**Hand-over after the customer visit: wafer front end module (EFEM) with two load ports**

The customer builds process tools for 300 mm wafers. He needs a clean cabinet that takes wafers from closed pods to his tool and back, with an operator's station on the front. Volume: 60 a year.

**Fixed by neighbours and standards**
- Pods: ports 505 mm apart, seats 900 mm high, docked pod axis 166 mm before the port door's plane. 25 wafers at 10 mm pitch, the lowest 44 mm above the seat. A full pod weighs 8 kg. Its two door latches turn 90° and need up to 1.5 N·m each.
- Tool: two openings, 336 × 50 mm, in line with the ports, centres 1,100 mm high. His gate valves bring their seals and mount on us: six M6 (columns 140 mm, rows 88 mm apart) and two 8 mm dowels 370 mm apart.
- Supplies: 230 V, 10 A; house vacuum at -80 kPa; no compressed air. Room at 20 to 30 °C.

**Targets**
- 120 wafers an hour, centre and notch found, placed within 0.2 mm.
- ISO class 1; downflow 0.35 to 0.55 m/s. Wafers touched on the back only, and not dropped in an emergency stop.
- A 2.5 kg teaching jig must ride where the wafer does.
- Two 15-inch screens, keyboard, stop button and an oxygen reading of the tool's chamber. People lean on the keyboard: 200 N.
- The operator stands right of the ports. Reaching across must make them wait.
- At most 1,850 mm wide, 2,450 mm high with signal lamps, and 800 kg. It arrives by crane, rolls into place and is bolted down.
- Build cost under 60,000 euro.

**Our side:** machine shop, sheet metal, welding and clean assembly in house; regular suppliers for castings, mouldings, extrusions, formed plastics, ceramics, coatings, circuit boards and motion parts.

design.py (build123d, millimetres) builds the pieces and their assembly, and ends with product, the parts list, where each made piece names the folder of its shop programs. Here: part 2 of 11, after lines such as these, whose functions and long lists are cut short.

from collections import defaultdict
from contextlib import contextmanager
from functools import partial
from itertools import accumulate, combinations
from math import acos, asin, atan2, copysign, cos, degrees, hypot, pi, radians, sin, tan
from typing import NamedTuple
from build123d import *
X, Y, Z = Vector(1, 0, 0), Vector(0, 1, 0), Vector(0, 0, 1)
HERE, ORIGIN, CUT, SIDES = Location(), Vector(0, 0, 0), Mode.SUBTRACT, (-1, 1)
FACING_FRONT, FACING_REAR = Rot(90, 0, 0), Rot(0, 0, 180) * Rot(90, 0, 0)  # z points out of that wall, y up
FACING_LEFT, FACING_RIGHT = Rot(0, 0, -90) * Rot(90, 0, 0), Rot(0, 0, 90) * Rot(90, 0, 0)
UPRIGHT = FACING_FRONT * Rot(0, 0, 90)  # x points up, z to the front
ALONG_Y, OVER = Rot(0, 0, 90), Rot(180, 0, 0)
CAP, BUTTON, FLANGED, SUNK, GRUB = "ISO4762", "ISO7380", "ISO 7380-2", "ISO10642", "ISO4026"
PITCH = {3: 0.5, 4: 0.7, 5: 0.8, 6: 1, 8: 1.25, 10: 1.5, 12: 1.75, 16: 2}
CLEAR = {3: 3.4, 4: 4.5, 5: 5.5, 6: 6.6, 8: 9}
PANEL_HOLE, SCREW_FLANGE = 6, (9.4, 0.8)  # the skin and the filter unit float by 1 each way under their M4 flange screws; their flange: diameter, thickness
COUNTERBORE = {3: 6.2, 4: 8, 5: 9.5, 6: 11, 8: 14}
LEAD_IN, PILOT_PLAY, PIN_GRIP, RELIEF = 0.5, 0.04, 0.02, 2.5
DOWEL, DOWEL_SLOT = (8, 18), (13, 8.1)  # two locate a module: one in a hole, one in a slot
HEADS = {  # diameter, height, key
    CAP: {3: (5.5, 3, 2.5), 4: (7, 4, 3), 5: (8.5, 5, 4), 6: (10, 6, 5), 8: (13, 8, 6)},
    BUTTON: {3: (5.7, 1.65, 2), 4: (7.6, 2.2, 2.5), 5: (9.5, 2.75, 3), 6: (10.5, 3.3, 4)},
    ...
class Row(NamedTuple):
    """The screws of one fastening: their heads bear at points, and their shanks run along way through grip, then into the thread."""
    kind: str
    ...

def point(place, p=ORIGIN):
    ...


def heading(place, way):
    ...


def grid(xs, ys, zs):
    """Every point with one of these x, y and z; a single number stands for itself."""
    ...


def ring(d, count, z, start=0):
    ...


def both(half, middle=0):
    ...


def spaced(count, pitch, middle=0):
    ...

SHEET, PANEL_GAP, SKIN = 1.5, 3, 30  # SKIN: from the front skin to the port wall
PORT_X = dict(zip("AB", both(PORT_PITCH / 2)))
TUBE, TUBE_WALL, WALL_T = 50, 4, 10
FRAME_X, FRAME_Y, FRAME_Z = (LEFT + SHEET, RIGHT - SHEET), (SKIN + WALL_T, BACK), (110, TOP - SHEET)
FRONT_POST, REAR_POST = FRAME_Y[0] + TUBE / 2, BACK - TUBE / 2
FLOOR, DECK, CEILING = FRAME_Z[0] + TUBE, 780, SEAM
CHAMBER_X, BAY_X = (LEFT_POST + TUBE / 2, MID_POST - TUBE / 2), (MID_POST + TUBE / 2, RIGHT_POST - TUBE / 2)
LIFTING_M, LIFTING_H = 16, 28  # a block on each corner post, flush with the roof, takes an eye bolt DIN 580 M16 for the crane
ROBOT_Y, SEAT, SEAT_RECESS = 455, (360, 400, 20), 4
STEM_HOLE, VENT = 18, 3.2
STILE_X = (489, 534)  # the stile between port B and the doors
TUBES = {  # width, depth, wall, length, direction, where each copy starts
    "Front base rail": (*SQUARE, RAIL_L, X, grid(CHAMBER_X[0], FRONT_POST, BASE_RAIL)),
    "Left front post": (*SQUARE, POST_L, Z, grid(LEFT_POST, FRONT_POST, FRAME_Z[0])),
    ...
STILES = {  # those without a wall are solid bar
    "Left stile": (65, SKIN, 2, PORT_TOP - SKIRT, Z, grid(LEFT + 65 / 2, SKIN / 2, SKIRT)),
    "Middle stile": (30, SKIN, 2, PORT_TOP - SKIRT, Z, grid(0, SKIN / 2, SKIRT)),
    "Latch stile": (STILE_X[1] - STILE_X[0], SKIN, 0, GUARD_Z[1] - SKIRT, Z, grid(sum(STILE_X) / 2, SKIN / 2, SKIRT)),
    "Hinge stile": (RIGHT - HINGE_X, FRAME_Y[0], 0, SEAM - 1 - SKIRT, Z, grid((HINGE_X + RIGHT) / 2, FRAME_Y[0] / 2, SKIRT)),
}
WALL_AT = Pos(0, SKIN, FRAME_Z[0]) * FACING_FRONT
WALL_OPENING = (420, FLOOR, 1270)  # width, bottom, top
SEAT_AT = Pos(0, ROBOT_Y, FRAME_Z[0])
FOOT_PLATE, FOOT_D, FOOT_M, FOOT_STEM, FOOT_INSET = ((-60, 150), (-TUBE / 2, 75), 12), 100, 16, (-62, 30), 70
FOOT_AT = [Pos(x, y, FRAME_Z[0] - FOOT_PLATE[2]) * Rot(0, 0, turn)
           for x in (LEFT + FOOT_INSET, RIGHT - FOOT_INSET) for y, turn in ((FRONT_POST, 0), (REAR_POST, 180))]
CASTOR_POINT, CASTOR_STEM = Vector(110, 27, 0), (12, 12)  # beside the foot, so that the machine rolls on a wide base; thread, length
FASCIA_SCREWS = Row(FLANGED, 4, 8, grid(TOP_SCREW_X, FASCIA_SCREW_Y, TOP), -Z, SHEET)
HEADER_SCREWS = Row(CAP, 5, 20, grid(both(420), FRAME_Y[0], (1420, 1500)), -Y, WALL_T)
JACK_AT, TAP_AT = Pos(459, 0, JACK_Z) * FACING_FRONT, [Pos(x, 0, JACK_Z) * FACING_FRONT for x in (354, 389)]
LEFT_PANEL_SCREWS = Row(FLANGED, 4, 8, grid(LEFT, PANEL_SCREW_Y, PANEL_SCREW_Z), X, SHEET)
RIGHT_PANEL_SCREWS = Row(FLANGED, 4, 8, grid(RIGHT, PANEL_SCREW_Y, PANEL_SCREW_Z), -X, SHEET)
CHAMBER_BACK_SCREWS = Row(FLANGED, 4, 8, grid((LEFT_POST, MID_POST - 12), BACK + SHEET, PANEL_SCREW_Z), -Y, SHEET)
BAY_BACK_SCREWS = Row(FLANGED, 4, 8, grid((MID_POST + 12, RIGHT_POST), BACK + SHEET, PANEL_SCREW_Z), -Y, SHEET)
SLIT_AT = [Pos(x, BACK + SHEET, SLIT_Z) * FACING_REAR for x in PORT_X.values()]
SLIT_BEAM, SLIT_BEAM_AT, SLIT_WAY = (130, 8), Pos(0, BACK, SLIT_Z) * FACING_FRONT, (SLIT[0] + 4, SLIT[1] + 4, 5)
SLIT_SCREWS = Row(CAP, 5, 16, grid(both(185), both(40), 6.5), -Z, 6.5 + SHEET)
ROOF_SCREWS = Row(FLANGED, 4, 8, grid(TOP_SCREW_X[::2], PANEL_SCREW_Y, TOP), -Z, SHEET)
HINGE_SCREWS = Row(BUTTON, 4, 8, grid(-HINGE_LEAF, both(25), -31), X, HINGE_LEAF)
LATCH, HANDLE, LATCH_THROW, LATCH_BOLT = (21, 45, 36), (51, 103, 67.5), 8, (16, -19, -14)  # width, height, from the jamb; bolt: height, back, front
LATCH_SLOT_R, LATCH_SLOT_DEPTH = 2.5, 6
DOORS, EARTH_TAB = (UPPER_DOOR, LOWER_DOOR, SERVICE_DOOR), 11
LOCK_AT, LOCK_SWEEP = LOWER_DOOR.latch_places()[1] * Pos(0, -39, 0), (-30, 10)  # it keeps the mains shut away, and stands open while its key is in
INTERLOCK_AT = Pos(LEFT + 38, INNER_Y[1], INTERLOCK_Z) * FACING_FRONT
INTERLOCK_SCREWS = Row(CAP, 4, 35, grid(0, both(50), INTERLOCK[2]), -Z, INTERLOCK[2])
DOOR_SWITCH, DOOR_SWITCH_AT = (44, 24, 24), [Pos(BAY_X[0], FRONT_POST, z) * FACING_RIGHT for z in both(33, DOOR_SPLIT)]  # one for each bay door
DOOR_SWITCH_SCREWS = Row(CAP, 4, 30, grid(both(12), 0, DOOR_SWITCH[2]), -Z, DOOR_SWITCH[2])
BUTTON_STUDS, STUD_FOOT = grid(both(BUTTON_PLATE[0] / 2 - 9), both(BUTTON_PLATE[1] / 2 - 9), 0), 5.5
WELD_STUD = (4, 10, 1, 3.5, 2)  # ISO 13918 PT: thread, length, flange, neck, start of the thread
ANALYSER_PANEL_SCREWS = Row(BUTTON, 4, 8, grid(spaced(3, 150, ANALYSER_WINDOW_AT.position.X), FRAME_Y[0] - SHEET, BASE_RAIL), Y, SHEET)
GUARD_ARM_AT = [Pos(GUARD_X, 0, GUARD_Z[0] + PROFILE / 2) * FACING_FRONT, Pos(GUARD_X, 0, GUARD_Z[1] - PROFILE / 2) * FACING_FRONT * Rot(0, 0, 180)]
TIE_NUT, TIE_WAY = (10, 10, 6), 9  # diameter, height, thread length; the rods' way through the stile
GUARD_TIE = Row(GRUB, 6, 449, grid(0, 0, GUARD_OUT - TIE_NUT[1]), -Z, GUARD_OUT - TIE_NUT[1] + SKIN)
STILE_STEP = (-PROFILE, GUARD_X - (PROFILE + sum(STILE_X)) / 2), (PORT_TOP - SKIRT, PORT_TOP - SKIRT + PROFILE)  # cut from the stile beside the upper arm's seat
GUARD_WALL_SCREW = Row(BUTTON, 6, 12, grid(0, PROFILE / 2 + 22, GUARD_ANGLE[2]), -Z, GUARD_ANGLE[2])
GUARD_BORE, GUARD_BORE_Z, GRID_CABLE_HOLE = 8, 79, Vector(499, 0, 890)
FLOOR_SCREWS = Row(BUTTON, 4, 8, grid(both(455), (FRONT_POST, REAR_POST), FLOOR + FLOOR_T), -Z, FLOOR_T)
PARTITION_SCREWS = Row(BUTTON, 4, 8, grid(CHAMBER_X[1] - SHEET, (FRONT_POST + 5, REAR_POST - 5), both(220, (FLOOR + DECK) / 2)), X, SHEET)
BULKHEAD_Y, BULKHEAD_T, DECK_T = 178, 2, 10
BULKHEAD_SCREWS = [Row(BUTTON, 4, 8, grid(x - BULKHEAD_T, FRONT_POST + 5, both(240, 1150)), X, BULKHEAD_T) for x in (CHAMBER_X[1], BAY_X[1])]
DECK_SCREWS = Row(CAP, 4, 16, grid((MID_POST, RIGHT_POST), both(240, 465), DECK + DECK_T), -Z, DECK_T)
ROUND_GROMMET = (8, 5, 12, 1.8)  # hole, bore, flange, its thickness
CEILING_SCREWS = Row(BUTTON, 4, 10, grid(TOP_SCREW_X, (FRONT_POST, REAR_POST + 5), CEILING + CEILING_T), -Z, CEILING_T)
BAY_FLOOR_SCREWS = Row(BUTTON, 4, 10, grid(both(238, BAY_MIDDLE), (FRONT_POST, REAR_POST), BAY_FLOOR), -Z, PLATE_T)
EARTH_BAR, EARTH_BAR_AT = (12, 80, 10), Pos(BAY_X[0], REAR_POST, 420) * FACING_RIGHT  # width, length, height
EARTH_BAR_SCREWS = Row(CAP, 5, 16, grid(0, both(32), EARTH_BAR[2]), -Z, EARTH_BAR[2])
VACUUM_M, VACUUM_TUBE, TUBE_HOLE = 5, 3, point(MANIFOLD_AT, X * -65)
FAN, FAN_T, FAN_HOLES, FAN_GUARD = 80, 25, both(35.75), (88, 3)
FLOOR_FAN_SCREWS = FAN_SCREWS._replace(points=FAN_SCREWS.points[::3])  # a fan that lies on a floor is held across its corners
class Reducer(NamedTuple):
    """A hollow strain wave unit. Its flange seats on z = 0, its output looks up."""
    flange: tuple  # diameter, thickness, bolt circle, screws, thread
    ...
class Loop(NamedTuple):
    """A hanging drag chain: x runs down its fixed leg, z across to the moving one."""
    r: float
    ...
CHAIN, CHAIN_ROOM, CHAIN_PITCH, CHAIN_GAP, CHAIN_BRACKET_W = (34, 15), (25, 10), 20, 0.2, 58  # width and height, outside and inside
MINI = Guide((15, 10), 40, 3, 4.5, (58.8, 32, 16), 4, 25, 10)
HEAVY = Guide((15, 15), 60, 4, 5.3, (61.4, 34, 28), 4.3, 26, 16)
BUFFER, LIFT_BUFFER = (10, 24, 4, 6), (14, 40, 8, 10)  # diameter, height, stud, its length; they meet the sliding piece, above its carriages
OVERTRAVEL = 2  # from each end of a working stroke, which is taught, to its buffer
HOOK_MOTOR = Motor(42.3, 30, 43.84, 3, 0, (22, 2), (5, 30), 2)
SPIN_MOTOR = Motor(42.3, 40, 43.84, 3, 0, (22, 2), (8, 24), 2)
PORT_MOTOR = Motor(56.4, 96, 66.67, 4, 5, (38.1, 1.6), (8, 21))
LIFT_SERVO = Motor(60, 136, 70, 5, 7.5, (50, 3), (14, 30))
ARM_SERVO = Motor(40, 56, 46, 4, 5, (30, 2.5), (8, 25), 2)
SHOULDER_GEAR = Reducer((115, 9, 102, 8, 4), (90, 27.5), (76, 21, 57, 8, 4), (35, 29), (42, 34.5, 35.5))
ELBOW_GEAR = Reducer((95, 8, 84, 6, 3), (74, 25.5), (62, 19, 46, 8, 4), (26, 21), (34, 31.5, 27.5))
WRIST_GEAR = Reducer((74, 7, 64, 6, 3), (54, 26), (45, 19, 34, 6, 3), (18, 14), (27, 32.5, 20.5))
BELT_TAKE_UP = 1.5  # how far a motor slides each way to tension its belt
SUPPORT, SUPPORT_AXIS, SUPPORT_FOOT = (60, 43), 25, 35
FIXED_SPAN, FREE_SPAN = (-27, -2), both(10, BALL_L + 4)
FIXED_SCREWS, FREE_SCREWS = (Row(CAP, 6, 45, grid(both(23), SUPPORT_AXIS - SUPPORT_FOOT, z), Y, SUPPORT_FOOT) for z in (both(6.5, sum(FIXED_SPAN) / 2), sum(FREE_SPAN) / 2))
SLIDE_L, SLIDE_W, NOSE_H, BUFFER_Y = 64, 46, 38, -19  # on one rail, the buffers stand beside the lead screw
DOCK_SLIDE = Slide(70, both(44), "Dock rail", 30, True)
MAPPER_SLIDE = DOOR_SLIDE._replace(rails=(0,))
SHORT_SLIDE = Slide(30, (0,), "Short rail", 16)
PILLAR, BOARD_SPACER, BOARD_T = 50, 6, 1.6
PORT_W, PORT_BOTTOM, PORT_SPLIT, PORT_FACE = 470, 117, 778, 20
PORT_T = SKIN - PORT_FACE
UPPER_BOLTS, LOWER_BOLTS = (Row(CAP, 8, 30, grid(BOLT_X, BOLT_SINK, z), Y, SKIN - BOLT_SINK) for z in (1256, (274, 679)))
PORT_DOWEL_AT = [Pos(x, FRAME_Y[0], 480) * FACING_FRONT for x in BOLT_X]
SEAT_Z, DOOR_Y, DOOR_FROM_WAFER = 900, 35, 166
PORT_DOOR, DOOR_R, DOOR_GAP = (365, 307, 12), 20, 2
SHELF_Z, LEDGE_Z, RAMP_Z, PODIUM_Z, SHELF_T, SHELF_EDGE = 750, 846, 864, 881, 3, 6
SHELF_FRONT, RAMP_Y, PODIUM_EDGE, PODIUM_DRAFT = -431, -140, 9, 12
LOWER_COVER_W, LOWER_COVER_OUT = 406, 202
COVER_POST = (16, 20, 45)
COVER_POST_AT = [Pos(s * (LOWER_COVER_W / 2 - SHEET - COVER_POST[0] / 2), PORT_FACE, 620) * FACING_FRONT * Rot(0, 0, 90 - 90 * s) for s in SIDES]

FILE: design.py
COVER_SCREW = Row(BUTTON, 4, 8, grid(COVER_POST[0] / 2 + SHEET, 0, 35), -X, SHEET)
# A floor closes the lower cover; its fan draws air from the chamber through the slit, past the drives
COVER_FLOOR_T, COVER_FLOOR_AT, PORT_CABLE_WAY = 4, Pos(0, 0, 54), 150  # cables leave at the back, to the right of PORT_CABLE_WAY
PORT_LEADS = {"supply": (10, 5), "host": (8, -5)}  # diameter, and y on the cover's floor
LEAD_CLAMP, LEAD_CLAMP_AT = (16, 1.5), COVER_FLOOR_AT * Pos(PORT_CABLE_WAY - 25, 0, COVER_FLOOR_T)  # length, wall
COVER_FLOOR_SCREWS = Row(BUTTON, 4, 10, grid((-120, 50), PORT_FACE - COVER_FLOOR_T, PORT_BOTTOM + 12), Y, COVER_FLOOR_T)
COVER_FOOT_SCREWS = [COVER_SCREW.moved(Pos(0, 0, COVER_FLOOR_AT.position.Z + 22 - at.position.Z) * at) for at in COVER_POST_AT]
COVER_SCREWS = [COVER_SCREW.moved(at) for at in COVER_POST_AT] + COVER_FOOT_SCREWS
PORT_FAN_AT, PORT_FAN_SCREWS = Pos(0, -125, COVER_FLOOR_T), FLOOR_FAN_SCREWS._replace(length=30)
# Dock: its plate has the origin on the wafers' axis
DOCK_BASE_Z, DOCK_BASE_T, DOCK_BASE_FRONT = 812, 12, -409
DOCK_BASE_AT, DOCK_CABLE_HOLE = Pos(0, 0, DOCK_BASE_Z), Vector(-125, -70, DOCK_BASE_Z)
SHELF_PILLAR = PODIUM_Z - SHELF_T - DOCK_BASE_Z
GUSSET, GUSSET_AT = (12, 160, 140), [Pos(x, PORT_FACE, DOCK_BASE_Z - DOCK_BASE_T) for x in both(172)]
GUSSET_SCREWS = Row(SUNK, 5, 20, grid(0, PORT_T, (-20, -120)), -Y, PORT_T)
DOCK_BASE_SCREWS = Row(CAP, 6, 25, grid(0, (-45, -145), DOCK_BASE_T), -Z, DOCK_BASE_T)
DOCK_SLIDE_AT = Pos(0, -270, DOCK_BASE_Z) * ALONG_Y
PIN, PIN_COLLAR, PIN_M = (12, 13), (18, 3), 8
GROOVE_APEX, PIN_CROWN = 14.5, (10, 3)  # FOUP base: the apex of its 90 degree grooves; the radii below and above the place where they bear
DOCK_AT = Pos(0, DOOR_Y - DOOR_FROM_WAFER - DOCK_SLIDE.stroke, SEAT_Z - PIN_COLLAR[1])
DOCK_PLATE, DOCK_T, DOCK_EDGE, DATUM_LINE = (258, -143, 146), 10, 1, (1, 0.3)  # the engraved lines: width, depth
PIN_POINTS = grid(both(115), 80, 0) + grid(0, -120, 0)
PAD_POINTS = grid(both(88), 46, 0) + grid(-19, -82, 0)
PAD_M, PRESENCE_POINT, SENSOR_HOLES = 10, Vector(44, 65, 0), [Vector(-64, 80, 0), Vector(-12, -50, 0)]
INFO_POINTS = grid(both(69), -87, 0) + grid(both(88), 132, 0)
DOCK_SCREWS, DOCK_BOLT = Row(SUNK, 5, 20, grid(both(30), -118, 0), -Z, DOCK_T), Row(BUTTON, 6, 16, grid(0, -30, -5), -Z, DOCK_T - 5)
SADDLE, SADDLE_T = (122, -62, 158), 12
SADDLE_TOP = DOCK_AT.position.Z - DOCK_T - DOCK_BASE_Z
HOOK_AT = DOCK_AT * Pos(0, 61, 0)
HOOK_STEM, HOOK_HEAD = 12, (26, 9, 11, 18)  # length, width, underside, top
HOOK_STOP, HOOK_PLAY = (4.5, -6), 0.25  # two flats on its foot stop on a ledge in the plate, on which it homes: from the axis, top
# A circlip on the hook's neck bears on a washer under the plate, so that the pod's pull passes the motor by
HOOK_NECK, HOOK_WASHER, CIRCLIP = (8, -15), (18, 1), (7.6, 0.8, 0.9)  # diameter, end; diameter, thickness; DIN 471: groove, thickness, the groove's width
CIRCLIP_Z = -DOCK_T - HOOK_WASHER[1] - CIRCLIP[2]
HOOK_MOTOR_AT = HOOK_AT * Pos(0, 0, -DOCK_T - SADDLE_T)
HOOK_MOTOR_SCREWS = HOOK_MOTOR.screws(12, 8)
HOOK_SET_SCREW = Row(GRUB, 3, 4, grid(0, -6, 4), Y, 0)
SHIELD, SHIELD_AT = (140, 135, 54), Pos(0, DOCK_BASE_FRONT, DOCK_BASE_Z)
SHIELD_SCREWS = Row(BUTTON, 4, 10, grid(both(50), -SHEET, -DOCK_BASE_T / 2), Y, SHEET)
READER_AT = SHIELD_AT * Pos(5, 50, SHIELD[2])
READER_SCREWS = Row(BUTTON, 3, 6, grid(both(18), 0, -SHEET), Z, SHEET)
# A tray hangs from the dock base and shuts the shelf from below, from its skirt to the lower cover
UNDER_TRAY_T, UNDER_TRAY_GAP, UNDER_TRAY_FLANGE = 2, 1.5, 230
UNDER_TRAY_Y, UNDER_TRAY_HORN = (SHELF_FRONT + 7, 7 - LOWER_COVER_OUT), (188, -96)  # its two flanges; the inner corner of its tips beside the lower cover
UNDER_TRAY_SCREWS = Row(BUTTON, 4, 10, grid(0, (DOCK_BASE_FRONT + 8, UNDER_TRAY_Y[1] + 12), DOCK_BASE_Z - DOCK_BASE_T - UNDER_TRAY_T), Z, UNDER_TRAY_T)
# Door lift
DOOR_DROP, TABLE_T, LIFT_RAIL_X, LIFT_RAIL_L, SUPPORT_PAD, MOTOR_FOOT = 360, 15, both(70), 426, 10, 12
TABLE_AT = Pos(0, PORT_FACE - HEAVY.block[2], 632.5)
LIFT_RAIL_AT = [Pos(x, PORT_FACE, TABLE_AT.position.Z - DOOR_DROP / 2) * UPRIGHT for x in LIFT_RAIL_X]
TABLE_CHEEK, TABLE_NOSE = (36, 15.5, 66), 21
LIFT_BUFFERS = grid(both((DOOR_DROP + TABLE_CHEEK[2] + LIFT_BUFFER[0]) / 2 + OVERTRAVEL), 0, 0)
TABLE_SCREWS = [HEAVY.block_screws(20, TABLE_CHEEK[1]).moved(at * Pos(DOOR_DROP / 2, 0, 0)) for at in LIFT_RAIL_AT]
PORT_SCREW_AT = Pos(125, PORT_FACE - SUPPORT_PAD - SUPPORT_AXIS, 246)
PORT_NUT_AT = Pos(PORT_SCREW_AT.position.X, PORT_SCREW_AT.position.Y, TABLE_AT.position.Z - TABLE_T / 2)
PORT_SUPPORT_SCREWS = [row._replace(length=55, grip=SUPPORT_FOOT + SUPPORT_PAD) for row in (FIXED_SCREWS, FREE_SCREWS)]
PORT_MOTOR_AT, COUPLING, COUPLING_AT = Pos(0, 0, -77) * Rot(0, 0, 90), (25, 30), Pos(0, 0, -68)
PORT_MOTOR_SCREWS = PORT_MOTOR.screws(12).moved(PORT_MOTOR_AT)
SUPPORT_PAD_AT = Pos(0, SUPPORT_AXIS, sum(FREE_SPAN) / 2)
DOOR_SLIDE_AT, MAPPER_SLIDE_AT = (Pos(0, -110, TABLE_AT.position.Z) * ALONG_Y * turn * Pos(0, 0, TABLE_T / 2) for turn in (HERE, OVER))
TONGUE = (DOOR_Y + PORT_DOOR[2] - DOOR_SLIDE_AT.position.Y, 16, 70)  # what reaches through the slit
TONGUE_Z = MINI.block[2] + TONGUE[2] / 2
DOOR_ARM, HOOP_T, ARM_CABLE_HOLE = (124, 12), 8, Vector(0, TONGUE[2] + 3, 0)
ARM_ROOT, ARM_RIB, TONGUE_RISE = (64, 150), (8, 24), 42  # the arm is a channel: width and height of its root; width and depth of its two ribs
DOOR_ARM_AT = Pos(point(DOOR_SLIDE_AT, (TONGUE[0], 0, MINI.block[2]))) * FACING_FRONT
ARM_SCREWS, HOOP_SCREWS = (Row(CAP, 5, length, grid(TONGUE[0] + t, 0, both(29, TONGUE_Z)), -X, t) for t, length in ((DOOR_ARM[1], 25), (HOOP_T, 20)))
TONGUE_PIN, TONGUE_PIN_SEAT, TONGUE_PIN_SLOT = (4, 14), 8, 6  # two square the door's arm or the hoop on its tongue: one in a hole, one in a slot
TONGUE_PIN_AT = [Pos(TONGUE[0] - TONGUE_PIN_SEAT, 0, z) * Rot(0, 90, 0) for z in both(20, TONGUE_Z)]
DOOR_SCREWS = Row(CAP, 5, 20, grid(both(49), (-68, -145), -PORT_DOOR[2] - DOOR_ARM[1]), Z, DOOR_ARM[1])
MAP_SCAN = (-40, -310)  # the lift's travel while the beam passes the wafers
MAPPER_AT = MAPPER_SLIDE_AT * Pos(MAPPER_SLIDE.stroke, 0, 0)
HOOP, HOOP_AT = (410, 707, 15), Pos(point(MAPPER_AT, (TONGUE[0], 0, MINI.block[2] + TONGUE[2]))) * FACING_FRONT
FINGER, FINGER_X = (12, 10, 45), 110  # they pass a wafer that stands out 24; the beam in the seal frame finds it at 18
FINGER_AT = [HOOP_AT * Pos(FINGER_X * s, HOOP[1] - HOOP[2] / 2, 0) * Rot(0, 0, 90 - 90 * s) for s in SIDES]
FINGER_SCREW = Row(CAP, 4, 16, grid(0, 0, -HOOP_T), Z, HOOP_T)
BEAM_AT = Pos(FINGER[0] / 2, 0, FINGER[2] - 5) * Rot(0, 90, 0)
# The lift's drag chain hangs from the left gusset
PORT_LOOP = Loop(48, (16, 10))
CHAIN_AT = Pos(GUSSET_AT[0].position.X + GUSSET[0] / 2, -97, TABLE_AT.position.Z + PORT_LOOP.end() + CHAIN_PITCH / 2) * Rot(0, 90, 0)
CHAIN_CABLE, CHAIN_LANES = 4.8, spaced(5, 5.1, 0.5)  # four cables of six cores, then the vacuum tube
CHAIN_BRACKET_AT = CHAIN_AT * PORT_LOOP.bracket_at()
# In the port door
KEY_X, KEY_STEM, KEY_HEAD, KEY_SHAFT, KEY_COLLAR = both(129), (5, 6), (4, 13, 4), 8, 16
CUP_POINTS, CUP_SEAT, DOOR_PIN = [Vector(-70, 105, 0), Vector(70, -105, 0)], (50, 3), (9, 11)
DOOR_SENSOR, DOOR_SENSOR_AT = (22, 10), Pos(107, 89, 0)
DOOR_SENSOR_SCREWS = Row(BUTTON, 3, 12, grid(both(17), 0, -PORT_DOOR[2] - 7), Z, 7)
KEY_SINK, KEY_BUSH, FLUSH = 2, 12, 0.2  # FLUSH: how far collars lie under the door's face
DOOR_PIN_M, PIN_FLANGE, PIN_BORE = 6, 14, 2.5
SMALL_BARB = (3, 3, 9, 4.5)  # thread, its length, reach, across flats
CUP_FLOOR = (1.25, 1)  # free, and squeezed under the pin's flange when its shoulder seats
CRANK, LEVER_Z = SHORT_SLIDE.stroke / 2, (-27, -13.7)
KEY_SWING = both(degrees(asin((CRANK + OVERTRAVEL) / hypot(CRANK, CRANK))), 45)  # from buffer to buffer; the keys work from 0 to 90
LEVER_PIN, LEVER_PIN_AT = (6, 14), Pos(-CRANK, CRANK, LEVER_Z[0] - 8)
KEY_SLIDE_AT = Pos(-(SLIDE_L + SHORT_SLIDE.stroke) / 2, 55, -PORT_DOOR[2]) * OVER
LEVER_SET_SCREW = Row(GRUB, 4, 6, grid(0, -9.5, -19), Y, 0)
DOOR_COVER, DOOR_COVER_AT = (350, 176, 1), Pos(0, 49, -PORT_DOOR[2] - PILLAR - 1) * OVER
DOOR_CABLE_HOLE = Vector(0, DOOR_COVER[1] / 2, -20)
TEE, TEE_AT = (8, 15), Pos(3, DOOR_Y + PORT_DOOR[2] + DOOR_ARM[1] + 4, 860)  # diameter, leg
TEE_SCREW = Row(BUTTON, 3, 10, grid(8, 0, 8), -Y, TEE[0] / 2)
DOOR_COVER_SCREWS = Row(BUTTON, 4, 8, grid(both(163), 0, 0), -Z, DOOR_COVER[2])

# ---- Robot: origin on its axis, under the base
ROBOT_AT = SEAT_AT * Pos(0, 0, SEAT[2] - SEAT_RECESS)
ROBOT_D, ROBOT_BASE_T, ROBOT_H, ROBOT_TOP_T = 340, 20, 542, 10
SEAT_POCKET = (ROBOT_D + 0.2, ROBOT_D + 0.2, 16)  # its edges locate the robot
SPIGOT, COLLAR = 3, (5, 2.5)  # the height of spigots; wall and height of the collar that centres a link on its reducer
SHELL_AT, SHELL_SEAM = Pos(0, 0, ROBOT_BASE_T - SPIGOT), 0.2  # the seams' width in degrees
SHELL_HALVES = [Rot(0, 0, turn) for turn in (0, 180)]  # they lift over their lugs and come off sideways, to grease the lift
SHELL_PILOT = ROBOT_D - 2 * SHEET - 0.4
ROBOT_BOLTS = Row(CAP, 8, 30, grid(both(150), both(150), ROBOT_BASE_T - SPIGOT), -Z, ROBOT_BASE_T - SPIGOT)
GRILLE, GRILLE_SLOTS = (7, 4), {5: 66, 15: 60, 25: 46}  # width and depth of the slots under the fan; their places and lengths
EYE_POINTS, EYE_M = grid(both(135), 0, 0), 8
ROBOT_FAN_AT, ROBOT_CABLE_HOLE, ROBOT_SOCKET = Pos(-85, 0, ROBOT_BASE_T), Vector(70, 0, 0), 32
ROBOT_PLUG = (40, 28, 34, 34)  # ring, outlet, its depth, its reach: coupled while the robot hangs over its seat, and let down through that
PLUG_THREAD = (10, 13)  # thread of the socket under the base, and of the plug's ring
SPINE_Y, SPINE_W, SPINE_T, SPINE_RIB, RAIL_SHOULDER, ROBOT_POST_D = 135, 150, 25, (92, 12), (6, 2.5), 20
SPINE_AT, ROBOT_POST_AT = Pos(0, SPINE_Y, ROBOT_BASE_T), [Pos(x, -105, ROBOT_BASE_T) for x in both(105)]
TIE_POINTS = grid(both(35), SPINE_Y + SPINE_T / 2, 0) + [Vector(at.position.X, at.position.Y, 0) for at in ROBOT_POST_AT]
FOOT_TIES = Row(CAP, 8, 25, [p + Z * 10 for p in TIE_POINTS], Z, ROBOT_BASE_T - 10)
TOP_TIES = Row(CAP, 8, 25, [p + Z * (ROBOT_H + ROBOT_TOP_T) for p in TIE_POINTS], -Z, ROBOT_TOP_T)
HALF_SHELL_SCREWS = [Row(BUTTON, 4, 10, grid(ROBOT_D / 2, 0, ROBOT_H + ROBOT_TOP_T / 2), -X, SHEET).moved(Rot(0, 0, a)) for a in both(60)]
SHELL_SCREWS = [row.moved(half) for half in SHELL_HALVES for row in HALF_SHELL_SCREWS]
SHELL_LUG = (10, 30, 10)  # four on the base keep their feet in: thickness, width, room before it
ROBOT_LIFT, LIFT_DRAWN, BLOCK_SPAN, ROBOT_RAIL_L = 330, 100, 80, 470
ROBOT_RAIL_AT = [Pos(x, SPINE_Y, 275) * UPRIGHT for x in both(55)]
CHEEK, CHEEK_AT = (146, 38, 20), [at * Pos(LIFT_DRAWN - ROBOT_LIFT / 2, 0, 0) for at in ROBOT_RAIL_AT]
ROBOT_BUFFERS = grid(both((ROBOT_LIFT + CHEEK[0] + LIFT_BUFFER[0]) / 2), 0, 0)
CHEEK_SCREWS = HEAVY.block_screws(20, 15.5, grid(both(BLOCK_SPAN / 2), 0, 0))
CHEEK_TIES = Row(CAP, 6, 25, grid(0, both(9), HEAVY.block[2] + 7), Z, CHEEK[2] - 7)
KNEE, CHEEK_LIP = (16, 48, 18), 2.5  # the table lies on a knee of each cheek: width, reach, depth at its tip; the lip lies against the carriages' datum side
ROBOT_TABLE_T = 20
ROBOT_TABLE_AT = Pos(0, 0, CHEEK_AT[0].position.Z - ROBOT_TABLE_T / 2)
TABLE_HOLE, TABLE_EAR = 120, 12  # the fan draws air out of the arm through the hole; the ear carries the drag chain
KNEE_SCREWS = Row(CAP, 6, 25, grid([at.position.X for at in CHEEK_AT], 47, 13), -Z, 13)
ROBOT_SCREW_AT = Pos(0, SPINE_Y - SUPPORT_AXIS, 80)
ROBOT_NUT_AT = ROBOT_TABLE_AT * Pos(0, ROBOT_SCREW_AT.position.Y, 0)
LIFT_CENTRES, LIFT_PULLEY_Z = 237, 28
BRIDGE, BRIDGE_TUNNEL, BRIDGE_EAR = (92, 62, 36), (38, 27), 8
BRIDGE_AT = Pos(0, ROBOT_SCREW_AT.position.Y - LIFT_CENTRES, ROBOT_BASE_T)
BRIDGE_SCREWS = Row(CAP, 5, 20, grid(both(39), both(20), BRIDGE_EAR), -Z, BRIDGE_EAR)
LIFT_SERVO_AT = Pos(0, 0, BRIDGE[2]) * Rot(0, 0, 90) * OVER
LIFT_SERVO_SCREWS, SERVO_SCREWS = LIFT_SERVO.screws(16).moved(LIFT_SERVO_AT), ARM_SERVO.screws(10)
COLUMN, COLUMN_SEAT, COLUMN_PLAY, HEAD_T = (180, 8, 420), 165, 0.2, 12
COLUMN_AT = ROBOT_TABLE_AT * Pos(0, 0, ROBOT_TABLE_T)
COLUMN_FOOT_SCREWS = Row(CAP, 4, 30, ring(COLUMN[0] - COLUMN[1], 6, -ROBOT_TABLE_T, 25), Z, ROBOT_TABLE_T)
# The arm's lines go up the back of a mast, down its front into a drag chain beside the column, and through a gland into that; they are clamped at both ends
ARM_CABLE = 5
ARM_LINES = list(zip((VACUUM_TUBE, ARM_CABLE, ARM_CABLE, ARM_CABLE), spaced(4, 5.8)))  # diameter, lane
ROBOT_LOOP, CHAIN_MAST = Loop(50, (7, 4)), (40, 20, 285)
ROBOT_CHAIN_AT = Plane((116, ROBOT_LOOP.r + CHAIN[1] / 2, CHEEK_AT[0].position.Z + ROBOT_LOOP.end() + CHAIN_PITCH / 2), -Z, -Y).location
ROBOT_BRACKET_AT = ROBOT_CHAIN_AT * ROBOT_LOOP.bracket_at()
CHAIN_MAST_AT = Pos(ROBOT_CHAIN_AT.position.X, ROBOT_CHAIN_AT.position.Y + CHAIN_MAST[1] / 2, ROBOT_BASE_T)
CHAIN_MAST_SCREWS = Row(CAP, 6, 25, grid(both(11), 0, -10), Z, 10)
CABLE_COMB, COMB_AT = (10, (-20, 14), 13), [ROBOT_CHAIN_AT * Pos(-13, 0, 0), ROBOT_CHAIN_AT * Pos(130, 0, -CHAIN_MAST[1]) * Rot(0, 180, 0)]  # length, span, height
COMB_SCREW = Row(CAP, 3, 20, grid(0, -14.5, CABLE_COMB[2]), -Z, CABLE_COMB[2])
COLUMN_GLAND, COLUMN_GLAND_AT = 25, COLUMN_AT * Rot(0, 0, -23) * Pos(80, 0, 60) * FACING_LEFT
GLAND_WAYS = ring(8, len(ARM_LINES), 0, 45)
HEAD_AT = COLUMN_AT * Pos(0, 0, COLUMN[2] + HEAD_T)
HEAD_SCREWS = Row(CAP, 4, 20, ring(COLUMN[0] - COLUMN[1], 6, 0, 15), -Z, HEAD_T)
SHOULDER_CENTRES, ARM_CENTRES, SHOULDER_HUB, ARM_HUB = 57.4, 95.3, 18, 41
HANGER_AT = Pos(SHOULDER_CENTRES, 0, -60)
SHOULDER_SERVO_AT = HANGER_AT * Rot(0, 0, 90)
HANGER_SCREWS = Row(CAP, 5, 25, grid(SHOULDER_CENTRES, both(32), 0), -Z, HEAD_T)
LINK_L, LINK_H, LINK_WALL, LINK_STEP, LINK_DECK, LINK_RIB = 250, 94, 7, 101.5, (30, 36), (108, 118)
UPPER_ARM, FOREARM = (70, 56), (56, 45)  # radius at the root and at the tip
ARM_SERVO_AT = Pos(LINK_L - ARM_CENTRES, 0, LINK_DECK[1]) * Rot(0, 0, -90) * OVER
NUT_PLATE, NUT_PLATE_AT = (44, 4), Pos(LINK_L - ARM_CENTRES, 0, LINK_DECK[0])
LINK_SERVO_SCREWS = SERVO_SCREWS._replace(length=16, grip=ARM_SERVO.flange + LINK_DECK[1] - LINK_DECK[0])
TOP_LID_AT, BELT_LID_AT = Pos(0, 0, LINK_H), Pos(LINK_L - ARM_CENTRES, 0, -SHEET)
HAND_L, WRIST_BLOCK, BLADE, BLADE_CLAMP = 345, (80, 115, 18), (65, 430, 125, 3), (48, 60, 4)  # blade: root, tip, width, thickness
BLADE_GAP, BLADE_NECK = 76, 60
CLAMP_AT = Pos(BLADE[0] + BLADE_CLAMP[0] / 2, 0, WRIST_BLOCK[2] + BLADE[3])
CLAMP_SCREWS = Row(BUTTON, 4, 16, grid(both(15), both(20), BLADE_CLAMP[2]), -Z, BLADE_CLAMP[2] + BLADE[3])
BLADE_AT = Pos(HAND_L, 0, WRIST_BLOCK[2])
BLADE_POCKETS = grid(-60, 0, 0) + grid(BLADE[1] - HAND_L - 20, both((BLADE[2] + BLADE_GAP) / 4), 0)
BLADE_PAD, PAD_SEAT = (18, 14, 0.9), 0.5  # the wafer lies on these three rings alone: diameter, bore, thickness
WAFER_Z = BLADE[3] - PAD_SEAT + BLADE_PAD[2]
CHANNEL, BLADE_LID = (4, 1.5), (9, 0.3)  # width, depth
LID_SINK, BOND_LINE = 0.2, 0.1  # the glued lid lies so far inside the blade's ground face, which alone bears on the wrist
WRIST_PLUG, WRIST_PASSAGE, WRIST_SOCKET = Row(GRUB, 3, 4, grid(WRIST_BLOCK[1], 0, 13), -X, 0), (2.5, WRIST_BLOCK[1] - 2), 8
BARB, BLADE_RING = (VACUUM_M, 4, 10, 7), (3, 2, 1.35)  # thread, its length, reach, across flats; O-ring: bore, cord, depth of its seat
WAFER = (300, 0.775)
ARM_HOME = {"shoulder": 0, "elbow": -120, "wrist": 210}
ARM_RANGE = {"shoulder": both(225, 90), "elbow": both(170, -180), "wrist": both(225, 90)}  # the hand reaches past the chamber's walls: the controller keeps it off them
WAFER_SENSOR, WAFER_SENSOR_AT = (32, 22, 8), Pos(WRIST_BLOCK[1] - 26, BLADE_NECK / 2, WRIST_BLOCK[2] / 2) * FACING_REAR  # it looks along the blade at the wafer's edge
WAFER_SENSOR_SCREWS = Row(BUTTON, 3, 12, grid(both(7), 0, WAFER_SENSOR[2] - 2), -Z, WAFER_SENSOR[2] - 2)
SENSOR_WAY, SENSOR_WAY_X = 2.4, -3


class Limit(NamedTuple):
    """The hard stop of an arm joint: a pin under the link runs in the groove of a ring.
    Where the joint makes more than a turn, the pin takes the ring along until that meets a stop of its own."""
    gear: Reducer
    ring: tuple  # diameter, depth of its seat under the link
    track: float  # the pin's radius
    swing: float  # of the ring, each way

    def pin_at(self):
        return Pos(-self.track, 0, -STOP_PIN_OUT)


STOP_PIN, STOP_PIN_OUT, GROOVE_SWEEP, RING_PLAY, RING_LUG = (5, 14), 3.2, 171, 0.2, (3, 16)  # lug: its reach past the track, its angle
LIMITS = {"shoulder": Limit(SHOULDER_GEAR, (2 * UPPER_ARM[0], SHOULDER_GEAR.output[1] - SHOULDER_GEAR.flange[1]), 52, 55),
          "elbow": Limit(ELBOW_GEAR, (98, LINK_STEP - LINK_H - SHEET), 43, 0), "wrist": Limit(WRIST_GEAR, (76, LINK_STEP - LINK_H - SHEET), 33, 55)}
HEAD_PIN, HEAD_PIN_AT, HEAD_PIN_GROOVE = (6, 24), Pos(0, 64, -10.5), 5
# No line twists in a joint. A tube hangs from each link through its reducer and pulley, and turns the rotor of a slip ring with a vacuum union;
# the lines above it turn with the link, and those below stand with the one before
CABLE_TUBES = {"shoulder": (22, 1, (-85, 11)), "elbow": (16, 1, (-69.5, 11)), "wrist": (10, 0.8, (-69.5, WRIST_SOCKET - 1))}  # diameter, wall, span
UNIONS = {"shoulder": (40, 50), "elbow": (29, 30), "wrist": (22, 30)}  # diameter and height of the stator
UNION_FLOOR, UNION_WALL, UNION_SEAT, UNION_BARB = 8, 2, (2, 9), 7  # the seat of the tube in the rotor is counted from the stator's top
# The tube slips into the rotor and drives it by two notches on two dogs, so that no force goes through the union's bearings
TUBE_NOTCH, UNION_PLAY, UNION_END_PLAY = (4, 4), 0.3, 0.5  # width, depth; the play round the tube and beside each dog; under the tube and over the dogs
UNION_HOSE, UNION_LEAD, UNION_PEG = Vector(0, 3, 2.7), Vector(0, -3.3, 2.7), Vector(-5, -5, 0)
VACUUM_PIPE, VACUUM_PIPE_AT = (4, 0.75, (CABLE_TUBES["wrist"][2][0] - 6, WRIST_SOCKET + 3)), Pos(1.4, 0, 0)  # from the wrist block down into the rotor's O-ring
UNION_BRACKET, UNION_BRACKET_X = (30, 3), (-76, -52, 20)  # it holds the shoulder's stator under the column's head: width, thickness; its end, leg and toe
UNION_BRACKET_AT = Pos(0, 0, SHOULDER_GEAR.output[1] + CABLE_TUBES["shoulder"][2][0] - UNION_SEAT[0] - UNIONS["shoulder"][1])
UNION_BRACKET_SCREWS = Row(BUTTON, 4, 10, grid(-68, both(8), -HEAD_T - UNION_BRACKET[1]), Z, UNION_BRACKET[1])
UNION_AT = {"shoulder": UNION_BRACKET_AT * Rot(0, 0, 90), "elbow": Pos(LINK_L, 0, 0), "wrist": Pos(LINK_L, 0, 0)}
UNION_SCREW = {name: Row(BUTTON, 3, length, grid(5, 0, -t), Z, t) for name, length, t in (("shoulder", 8, UNION_BRACKET[1]), ("elbow", 6, SHEET), ("wrist", 6, SHEET))}
GLUE_GAP = 0.02
CABLE_SADDLE, CABLE_SADDLE_AT = (10, 12, 5.2), Pos(LINK_L - 38, -0.5, 0)  # holds them down on the belt lid: length, width and height inside

# ---- Aligner: origin under the chuck
ALIGNER_AT = Pos(720, ROBOT_Y, DECK + DECK_T)
ALIGNER_BASE, ALIGNER_T, ALIGNER_H, CROSS_SLIDE_H, SPIN_SLIDE_H = (-136, 80), 10, 173, 50, 40
ALIGNER_SCREWS = Row(CAP, 5, 20, grid((-120, 64), (-120, 64), ALIGNER_T), -Z, ALIGNER_T)
ALIGNER_DOWEL_AT = [Pos(p.X, -95, -DECK_T) for p in ALIGNER_SCREWS.points[::2]]
ALIGNER_CABLE_HOLE, ALIGNER_SOCKET = Vector(-75, -75, 0), 25
ALIGNER_VENT, ALIGNER_VENT_AT = 60, Pos(10, -90, 0)  # the chamber's pressure drives air in at the chuck, past the drives and down into the bay
SLIDE_START = Pos(-(SLIDE_L + SHORT_SLIDE.stroke) / 2, 0, 0)
HALF_WAY = Pos(SHORT_SLIDE.stroke / 2, 0, 0)
X_SLIDE_AT, Y_SLIDE_AT = Pos(0, 0, ALIGNER_T) * SLIDE_START, Pos(0, 0, ALIGNER_T + CROSS_SLIDE_H) * ALONG_Y * SLIDE_START
SPIN_PLATE, SPIN_AT = (72, 58, 5), Pos(0, 0, ALIGNER_T + CROSS_SLIDE_H + SPIN_SLIDE_H + PILLAR)
SPIN_PLATE_SCREWS = Row(BUTTON, 4, 12, grid(both(29), both(22), SPIN_PLATE[2]), -Z, SPIN_PLATE[2])
SPIN_MOTOR_SCREWS = SPIN_MOTOR.screws(8, SPIN_PLATE[2])
CHUCK, CHUCK_AT = (60, 8, 20, 42), SPIN_AT * Pos(0, 0, 8)  # diameter, thickness, stem, height
CHUCK_RINGS, CHUCK_GROOVE = (12, 24), (2, 0.5)  # vacuum grooves: radii; width, depth
CHUCK_SET_SCREW = Row(GRUB, 3, 8, grid(0, -11.5, 6), Y, 0)
ALIGNER_COVER_AT = Pos(sum(ALIGNER_BASE) / 2, sum(ALIGNER_BASE) / 2, ALIGNER_H)
ALIGNER_COVER_SCREWS = [Row(BUTTON, 3, 8, grid(sum(ALIGNER_BASE) / 2, y - s, ALIGNER_T / 2), Y * s, 1) for y, s in zip(ALIGNER_BASE, (1, -1))]
MAST, MAST_JAWS, MAST_AT = (50, 36, 240), (175, 215), Pos(WAFER[0] / 2, 0, ALIGNER_T)
MAST_SCREWS = Row(SUNK, 5, 20, grid((10, 38), 0, -ALIGNER_T), Z, ALIGNER_T)
LINE_SENSOR, EDGE_LAMP = (34, 14, 8), 24

FRAME_SCREWS = [FASCIA_SCREWS, LEFT_PANEL_SCREWS, RIGHT_PANEL_SCREWS, CHAMBER_BACK_SCREWS, BAY_BACK_SCREWS, ROOF_SCREWS, FLOOR_SCREWS, PARTITION_SCREWS,
                *BULKHEAD_SCREWS, DECK_SCREWS, CEILING_SCREWS, BAY_FLOOR_SCREWS, ANALYSER_PANEL_SCREWS, INTERLOCK_SCREWS.moved(INTERLOCK_AT),
                EARTH_BAR_SCREWS.moved(EARTH_BAR_AT), *(DOOR_SWITCH_SCREWS.moved(at) for at in DOOR_SWITCH_AT),
                *(GUARD_WALL_SCREW.moved(at) for at in GUARD_ARM_AT),
                *(HINGE_SCREWS.moved(at) for door in DOORS for at in door.hinge_places())]


# ---- Features, used inside BuildPart
def outline(corners, plane):
    """A sketch through corners (u, v) or (u, v, radius)."""
    with BuildSketch(plane) as sketch:
        Polygon(*[c[:2] for c in corners], align=None)
        for u, v, *radius in corners:
            if radius and radius[0]:
                fillet(sketch.vertices().sort_by_distance((u, v, 0))[0], radius[0])
    return sketch.sketch


def prism(corners, span, axis=Z, mode=Mode.ADD, at=HERE):
    """Extrudes corners over a span of the axis; they are (x, y) along Z, (x, z) along Y and (y, z) along X."""
    plane = Plane.XY if axis == Z else Plane.XZ if axis == Y else Plane.YZ
    sketch = outline(corners, Plane(at * Pos(axis * span[0]) * plane.location))
    extrude(sketch, span[1] - span[0], dir=heading(at, axis), mode=mode)


def rect(us, vs, r=0):
    return [(us[0], vs[0], r), (us[1], vs[0], r), (us[1], vs[1], r), (us[0], vs[1], r)]


def centred(w, h, r=0):
    return rect(both(w / 2), both(h / 2), r)


def mirrored(half):
    return half + [(-u, *rest) for u, *rest in reversed(half)]


def block(xs, ys, zs, mode=Mode.ADD):
    prism(rect(xs, ys), zs, mode=mode)


def rods(points, way, d, length, mode=Mode.ADD):
    with Locations(*[Plane(p, z_dir=way).location for p in points]):
        Cylinder(d / 2, length, align=(Align.CENTER, Align.CENTER, Align.MIN), mode=mode)


def disc(d, span, mode=Mode.ADD):
    rods([Z * span[0]], Z, d, span[1] - span[0], mode)


def drill(points, way, d, depth):
    rods(points, way, d, depth, CUT)


def turned(corners, mode=Mode.ADD, at=HERE, angle=360):
    """Revolves corners (radius, z) about Z."""
    revolve(outline(corners, Plane(at * Plane.XZ.location)), Axis(at.position, heading(at, Z)), angle, mode=mode)


def slots(points, length, width, depth, turn=0):
    with BuildSketch() as sketch:
        with Locations(*(tuple(p)[:2] for p in points)):
            SlotOverall(length, width, rotation=turn)
    extrude(sketch.sketch, depth, both=True, mode=CUT)


def fan_grille(at):
    slots([point(at, p) for p in grid(0, spaced(7, 9), 0)], 62, 6, 5)


def round_corners(builder, points, r, axis=Axis.Z):
    """Fillets the edges along axis that lie nearest to these points."""
    edges = builder.edges().filter_by(axis)
    fillet([edges.sort_by_distance(p)[0] for p in points], r)


def lead_in(d, mouth, way=-Z):
    """Chamfers the mouth of a seat that is entered along way."""
    with Locations(Plane(mouth, z_dir=way).location):
        Cone(d / 2 + LEAD_IN, d / 2, LEAD_IN, align=(Align.CENTER, Align.CENTER, Align.MIN), mode=CUT)


def seen(place, own):
    """A place in the coordinates of the piece that stands at own."""
    return own.inverse() * place


def clear(row, own=HERE, sink=0):
    """Clearance holes for a row of screws, counterbored to sink above the heads' seats."""
    row = row.moved(own.inverse())
    drill([p - row.way * 0.5 for p in row.points], row.way, PANEL_HOLE if row.kind == FLANGED else CLEAR[row.m], row.grip + 1)
    if sink:
        drill(row.points, -row.way, COUNTERBORE[row.m], sink)
    if row.kind == SUNK:
        d, high, _ = HEADS[SUNK][row.m]
        with Locations(*[Plane(p, z_dir=row.way).location for p in row.points]):
            Cone(d / 2, row.m / 2, high, align=(Align.CENTER, Align.CENTER, Align.MIN), mode=CUT)


def take_up(row, turn=0):
    """Slots for a row of screws, along which a motor slides to tension its belt."""
    slots(row.points, CLEAR[row.m] + 2 * BELT_TAKE_UP, CLEAR[row.m], abs(row.points[0].Z) + row.grip, turn)


def tap(row, own=HERE, through=0):
    """Tapped holes for a row of screws: blind, or through that thickness."""
    row = row.moved(own.inverse())
    drill([p + row.way * row.grip for p in row.points], row.way, row.m, through or row.length - row.grip + 3 * PITCH[row.m])


def folded(path, t):
    """The section of a sheet that lies to the left of path. A corner's third number is its inside radius, else t."""
    points = [Vector(*p[:2]) for p in path]
    normals = [Z.cross(b - a).normalized() for a, b in zip(points, points[1:])]
    near, far = [], []
    for k, p in enumerate(points):
        a, b = normals[max(k - 1, 0)], normals[min(k, len(normals) - 1)]
        inside = path[k][2] if len(path[k]) > 2 else t
        radii = (0, 0) if a is b else (inside + t, inside) if a.cross(b).Z > 0 else (inside, inside + t)
        q = p + (a + b) * (t / (1 + a.dot(b)))
        near.append((p.X, p.Y, radii[0]))
        far.append((q.X, q.Y, radii[1]))
    return near + far[::-1]


def pan(xs, ys, depths, t=SHEET):
    """A sheet with its outer face on z = 0, folded back by depths at its left, right, lower and upper edge."""
    insets = [2 * t * bool(depth) for depth in depths]
    flat_x, flat_y = (xs[0] + insets[0], xs[1] - insets[1]), (ys[0] + insets[2], ys[1] - insets[3])
    block(flat_x, flat_y, (-t, 0))
    for edge, inward, depth, axis, span in zip((*xs, *ys), (1, -1, 1, -1), depths, (Y, Y, X, X), (flat_y, flat_y, flat_x, flat_x)):
        if depth:
            prism(folded([(edge + inward * 3 * t, 0), (edge, 0), (edge, -depth)][::inward], t), span, axis)


def opening(size, place, own, depth=5):
    """A cut-out (width, height, radius), or a round one (diameter), for what stands at place."""
    at = seen(place, own)
    if isinstance(size, tuple):
        prism(centred(*size), both(depth), mode=CUT, at=at)
    else:
        drill([point(at, Z * depth)], heading(at, -Z), size, 2 * depth)


def dowel_seats(spots, own):
    for at in spots:
        opening(DOWEL[0] - PIN_GRIP, at, own, DOWEL[1])


def dowel_ways(spots, own):
    hole, slot = spots
    opening(DOWEL[0] + PIN_GRIP, hole, own, 2 * DOWEL[1])
    slots([seen(slot, own).position], *DOWEL_SLOT, DOWEL[1])


def hull(r0, r1, length, span, mode=Mode.ADD, at=HERE):
    """What a taut band round two circles on the X axis encloses."""
    lean = asin((r0 - r1) / length)
    a, b = (r0 * sin(lean), r0 * cos(lean)), (length + r1 * sin(lean), r1 * cos(lean))
    with BuildSketch(Plane(at * Pos(0, 0, span[0]))) as sketch:
        with BuildLine():
            ThreePointArc(a, (-r0, 0), (a[0], -a[1]))
            Line((a[0], -a[1]), (b[0], -b[1]))
            ThreePointArc((b[0], -b[1]), (length + r1, 0), b)
            Line(b, a)
        make_face()
    extrude(sketch.sketch, span[1] - span[0], dir=Z, mode=mode)


def hexagon(flats):
    return [(p.X, p.Y) for p in ring(flats / cos(pi / 6), 6, 0)]


# ---- Standard parts
def make_screw(kind, m, length):
    d, high, key = HEADS[kind][m]
    tip, (rim, t) = 0.12 * m, SCREW_FLANGE
    head = {CAP: [(m / 2, 0), (d / 2, 0), (d / 2, high, high / 10), (0, high)],
            BUTTON: [(m / 2, 0), (d / 2, 0), (d / 2, 0.3 * high), (0.3 * d, high, high), (0, high)],
            FLANGED: [(m / 2, 0), (rim / 2, 0), (rim / 2, t), (d / 2, t), (0.3 * d, high, high), (0, high)],
            SUNK: [(m / 2, -high), (d / 2, 0), (0, 0)], GRUB: [(m / 2, 0), (0, 0)]}[kind]
    top = head[-1][1]
    with BuildPart() as screw:
        turned([(0, -length), (m / 2 - tip, -length), (m / 2, tip - length), *head])
        prism(hexagon(key), (top - 0.55 * (high or m), top), mode=CUT)
    return screw.part


def nut(m, flats, high):
    with BuildPart() as body:
        prism(hexagon(flats), (0, high))
        Hole(m / 2)
    return body.part


def make_nut():
    return nut(4, 7, 3.2)  # ISO 4032


def dowel(d, length):
    with BuildPart() as pin:  # ISO 2338 or 8734, m6
        disc(d, (0, length))
        chamfer(pin.edges().filter_by(GeomType.CIRCLE), d / 20)
    return pin.part


def make_locating_pin():
    return dowel(*DOWEL)


def make_weld_stud():
    m, length, flange, neck, plain = WELD_STUD
    with BuildPart() as stud:
        turned([(0, 0), (STUD_FOOT / 2, 0), (STUD_FOOT / 2, flange - 0.25), (STUD_FOOT / 2 - 0.25, flange), (neck / 2, flange), (neck / 2, plain),
                (m / 2, plain), (m / 2, length - 0.4), (m / 2 - 0.4, length), (0, length)])
    return stud.part


def pillar(m, flats, length):
    with BuildPart() as post:
        prism(hexagon(flats), (0, length))
        disc(m, (-6, 0))
        drill([Z * length], -Z, m, min(10, length - 1))
    return post.part


def make_pillar():
    return pillar(4, 7, PILLAR)


def make_shelf_pillar():
    return pillar(4, 8, SHELF_PILLAR)


def make_board_spacer():
    return pillar(3, 5.5, BOARD_SPACER)


# ---- Frame
def tube_places(name):
    *_, way, starts = (TUBES | STILES)[name]
    return [Pos(p) * (Rot(0, 90, 0) if way == X else Rot(-90, 0, 0) if way == Y else HERE) for p in starts]


def tube(name):
    """A frame member, with the holes and latch slots that fall on it."""
    w, h, wall, length, *_ = (TUBES | STILES)[name]
    own = tube_places(name)[0]

    def on_it(p):
        p = point(own.inverse(), p)
        return abs(p.X) < w / 2 + 0.1 and abs(p.Y) < h / 2 + 0.1 and 0 < p.Z < length

    with BuildPart() as member:
        prism(centred(w, h, 1.5 * wall), (0, length))
        if wall:
            prism(centred(w - 2 * wall, h - 2 * wall, 0.5 * wall), (0, length), mode=CUT)
        for row in FRAME_SCREWS:
            if points := [p for p in row.points if on_it(p + row.way * row.grip)]:
                tap(row._replace(points=points), own, through=wall + 1 if wall else 0)
        for d, at, depth in (*((ROUND_GROMMET[0], Pos(GRID_CABLE_HOLE + Y * y) * FACING_FRONT, TUBE) for y in (0, FRONT_POST)), *((TIE_WAY, at, SKIN) for at in GUARD_ARM_AT),
                             *((STEM_HOLE, at * Pos(0, 0, FOOT_PLATE[2]), wall + 1) for at in FOOT_AT)):
            if on_it(at.position):
                opening(d, at, own, depth)
        if name == "Latch stile":
            prism(rect(*STILE_STEP, LATCH_SLOT_R), both(h), Y, CUT)
            prism(rect(LOCK_SWEEP, (LATCH_BOLT[1] - 4, LATCH_BOLT[2] + 0.3), LATCH_SLOT_R), both(LATCH_SLOT_DEPTH, -LATCH[2]), X, CUT, seen(LOCK_AT, own))
        if name == "Lifting block":
            disc(LIFTING_M, (0, length), CUT)
        if name in ("Cross rail", "Deck rail", "Floor bearer", "Ceiling ledge"):  # welded shut at both ends
            drill([Z * TUBE], Y, VENT, h)
        for door in DOORS:
            for latch in door.latch_places():
                if on_it(point(keep := latch * Pos(-door.latch[2], 0, 0), Z * LATCH_BOLT[1])):
                    prism(rect(both(LATCH_BOLT[0] / 2 + 3), (LATCH_BOLT[1] - 4, LATCH_BOLT[2] + 0.3), LATCH_SLOT_R), both(LATCH_SLOT_DEPTH), X, CUT, seen(keep, own))
    return member.part


def make_front_base_rail():
    return tube("Front base rail")


def make_left_front_post():
    return tube("Left front post")


def make_right_front_post():
    return tube("Right front post")


def make_front_mid_post():
    return tube("Front mid post")


def make_front_ceiling_rail():
    return tube("Front ceiling rail")


def make_front_top_rail():
    return tube("Front top rail")


def make_cross_rail():
    return tube("Cross rail")


def make_deck_bearer():
    return tube("Deck bearer")


def make_floor_bearer():
    return tube("Floor bearer")


def make_rear_base_rail():
    return tube("Rear base rail")


def make_left_rear_post():
    return tube("Left rear post")


def make_right_rear_post():
    return tube("Right rear post")


def make_rear_mid_post():
    return tube("Rear mid post")


def make_deck_rail():
    return tube("Deck rail")


def make_rear_ceiling_rail():
    return tube("Rear ceiling rail")


def make_rear_top_rail():
    return tube("Rear top rail")


def make_ceiling_ledge():
    return tube("Ceiling ledge")


def make_lifting_block():
    return tube("Lifting block")


def make_left_stile():
    return tube("Left stile")


def make_middle_stile():
    return tube("Middle stile")


def make_latch_stile():
    return tube("Latch stile")


def make_hinge_stile():
    return tube("Hinge stile")


def make_port_wall():
    width, bottom, top = WALL_OPENING
    with BuildPart() as wall:
        block((FRAME_X[0], STILE_X[1]), (0, CEILING - FRAME_Z[0]), (-WALL_T, 0))
        for x in PORT_X.values():
            prism(rect(both(width / 2, x), (bottom - FRAME_Z[0], top - FRAME_Z[0]), 10), (-WALL_T, 0), mode=CUT)
            for row in (UPPER_BOLTS, LOWER_BOLTS):
                tap(row.moved(Pos(x, 0, 0)), WALL_AT, through=WALL_T)
            dowel_seats([Pos(x, 0, 0) * at for at in PORT_DOWEL_AT], WALL_AT)
        clear(HEADER_SCREWS, WALL_AT)
        for at in GUARD_ARM_AT:
            tap(GUARD_TIE.moved(at), WALL_AT, through=WALL_T)
        for at in (JACK_AT, *TAP_AT, Pos(GRID_CABLE_HOLE) * FACING_FRONT):
            opening(14, at, WALL_AT, depth=FRAME_Y[0])
    return wall.part


def make_slit_beam():
    high, t = SLIT_BEAM
    with BuildPart() as beam:
        block(CHAMBER_X, both(high / 2), (0, t))
        for at in SLIT_AT:
            opening(SLIT_WAY, at, SLIT_BEAM_AT, 2 * t)
            tap(SLIT_SCREWS.moved(at), SLIT_BEAM_AT, through=t)
    return beam.part


def seat_blank():
    with BuildPart() as blank:
        prism(centred(*SEAT[:2]), (0, SEAT[2]))
        drill([X * ROBOT_FAN_AT.position.X, ROBOT_CABLE_HOLE], Z, FAN, SEAT[2])
    return blank.part


def make_robot_seat():
    with BuildPart() as seat:
        add(seat_blank())
        prism(centred(*SEAT_POCKET), (SEAT[2] - SEAT_RECESS, SEAT[2]), mode=CUT)
        tap(ROBOT_BOLTS.moved(ROBOT_AT), SEAT_AT, through=SEAT[2])
    return seat.part


def make_foot_plate():
    along, across, t = FOOT_PLATE
    with BuildPart() as plate:
        prism(rect(along, across, 8), (0, t))
        disc(FOOT_M, (0, t), CUT)
        drill([CASTOR_POINT], Z, CASTOR_STEM[0], t)
    return plate.part
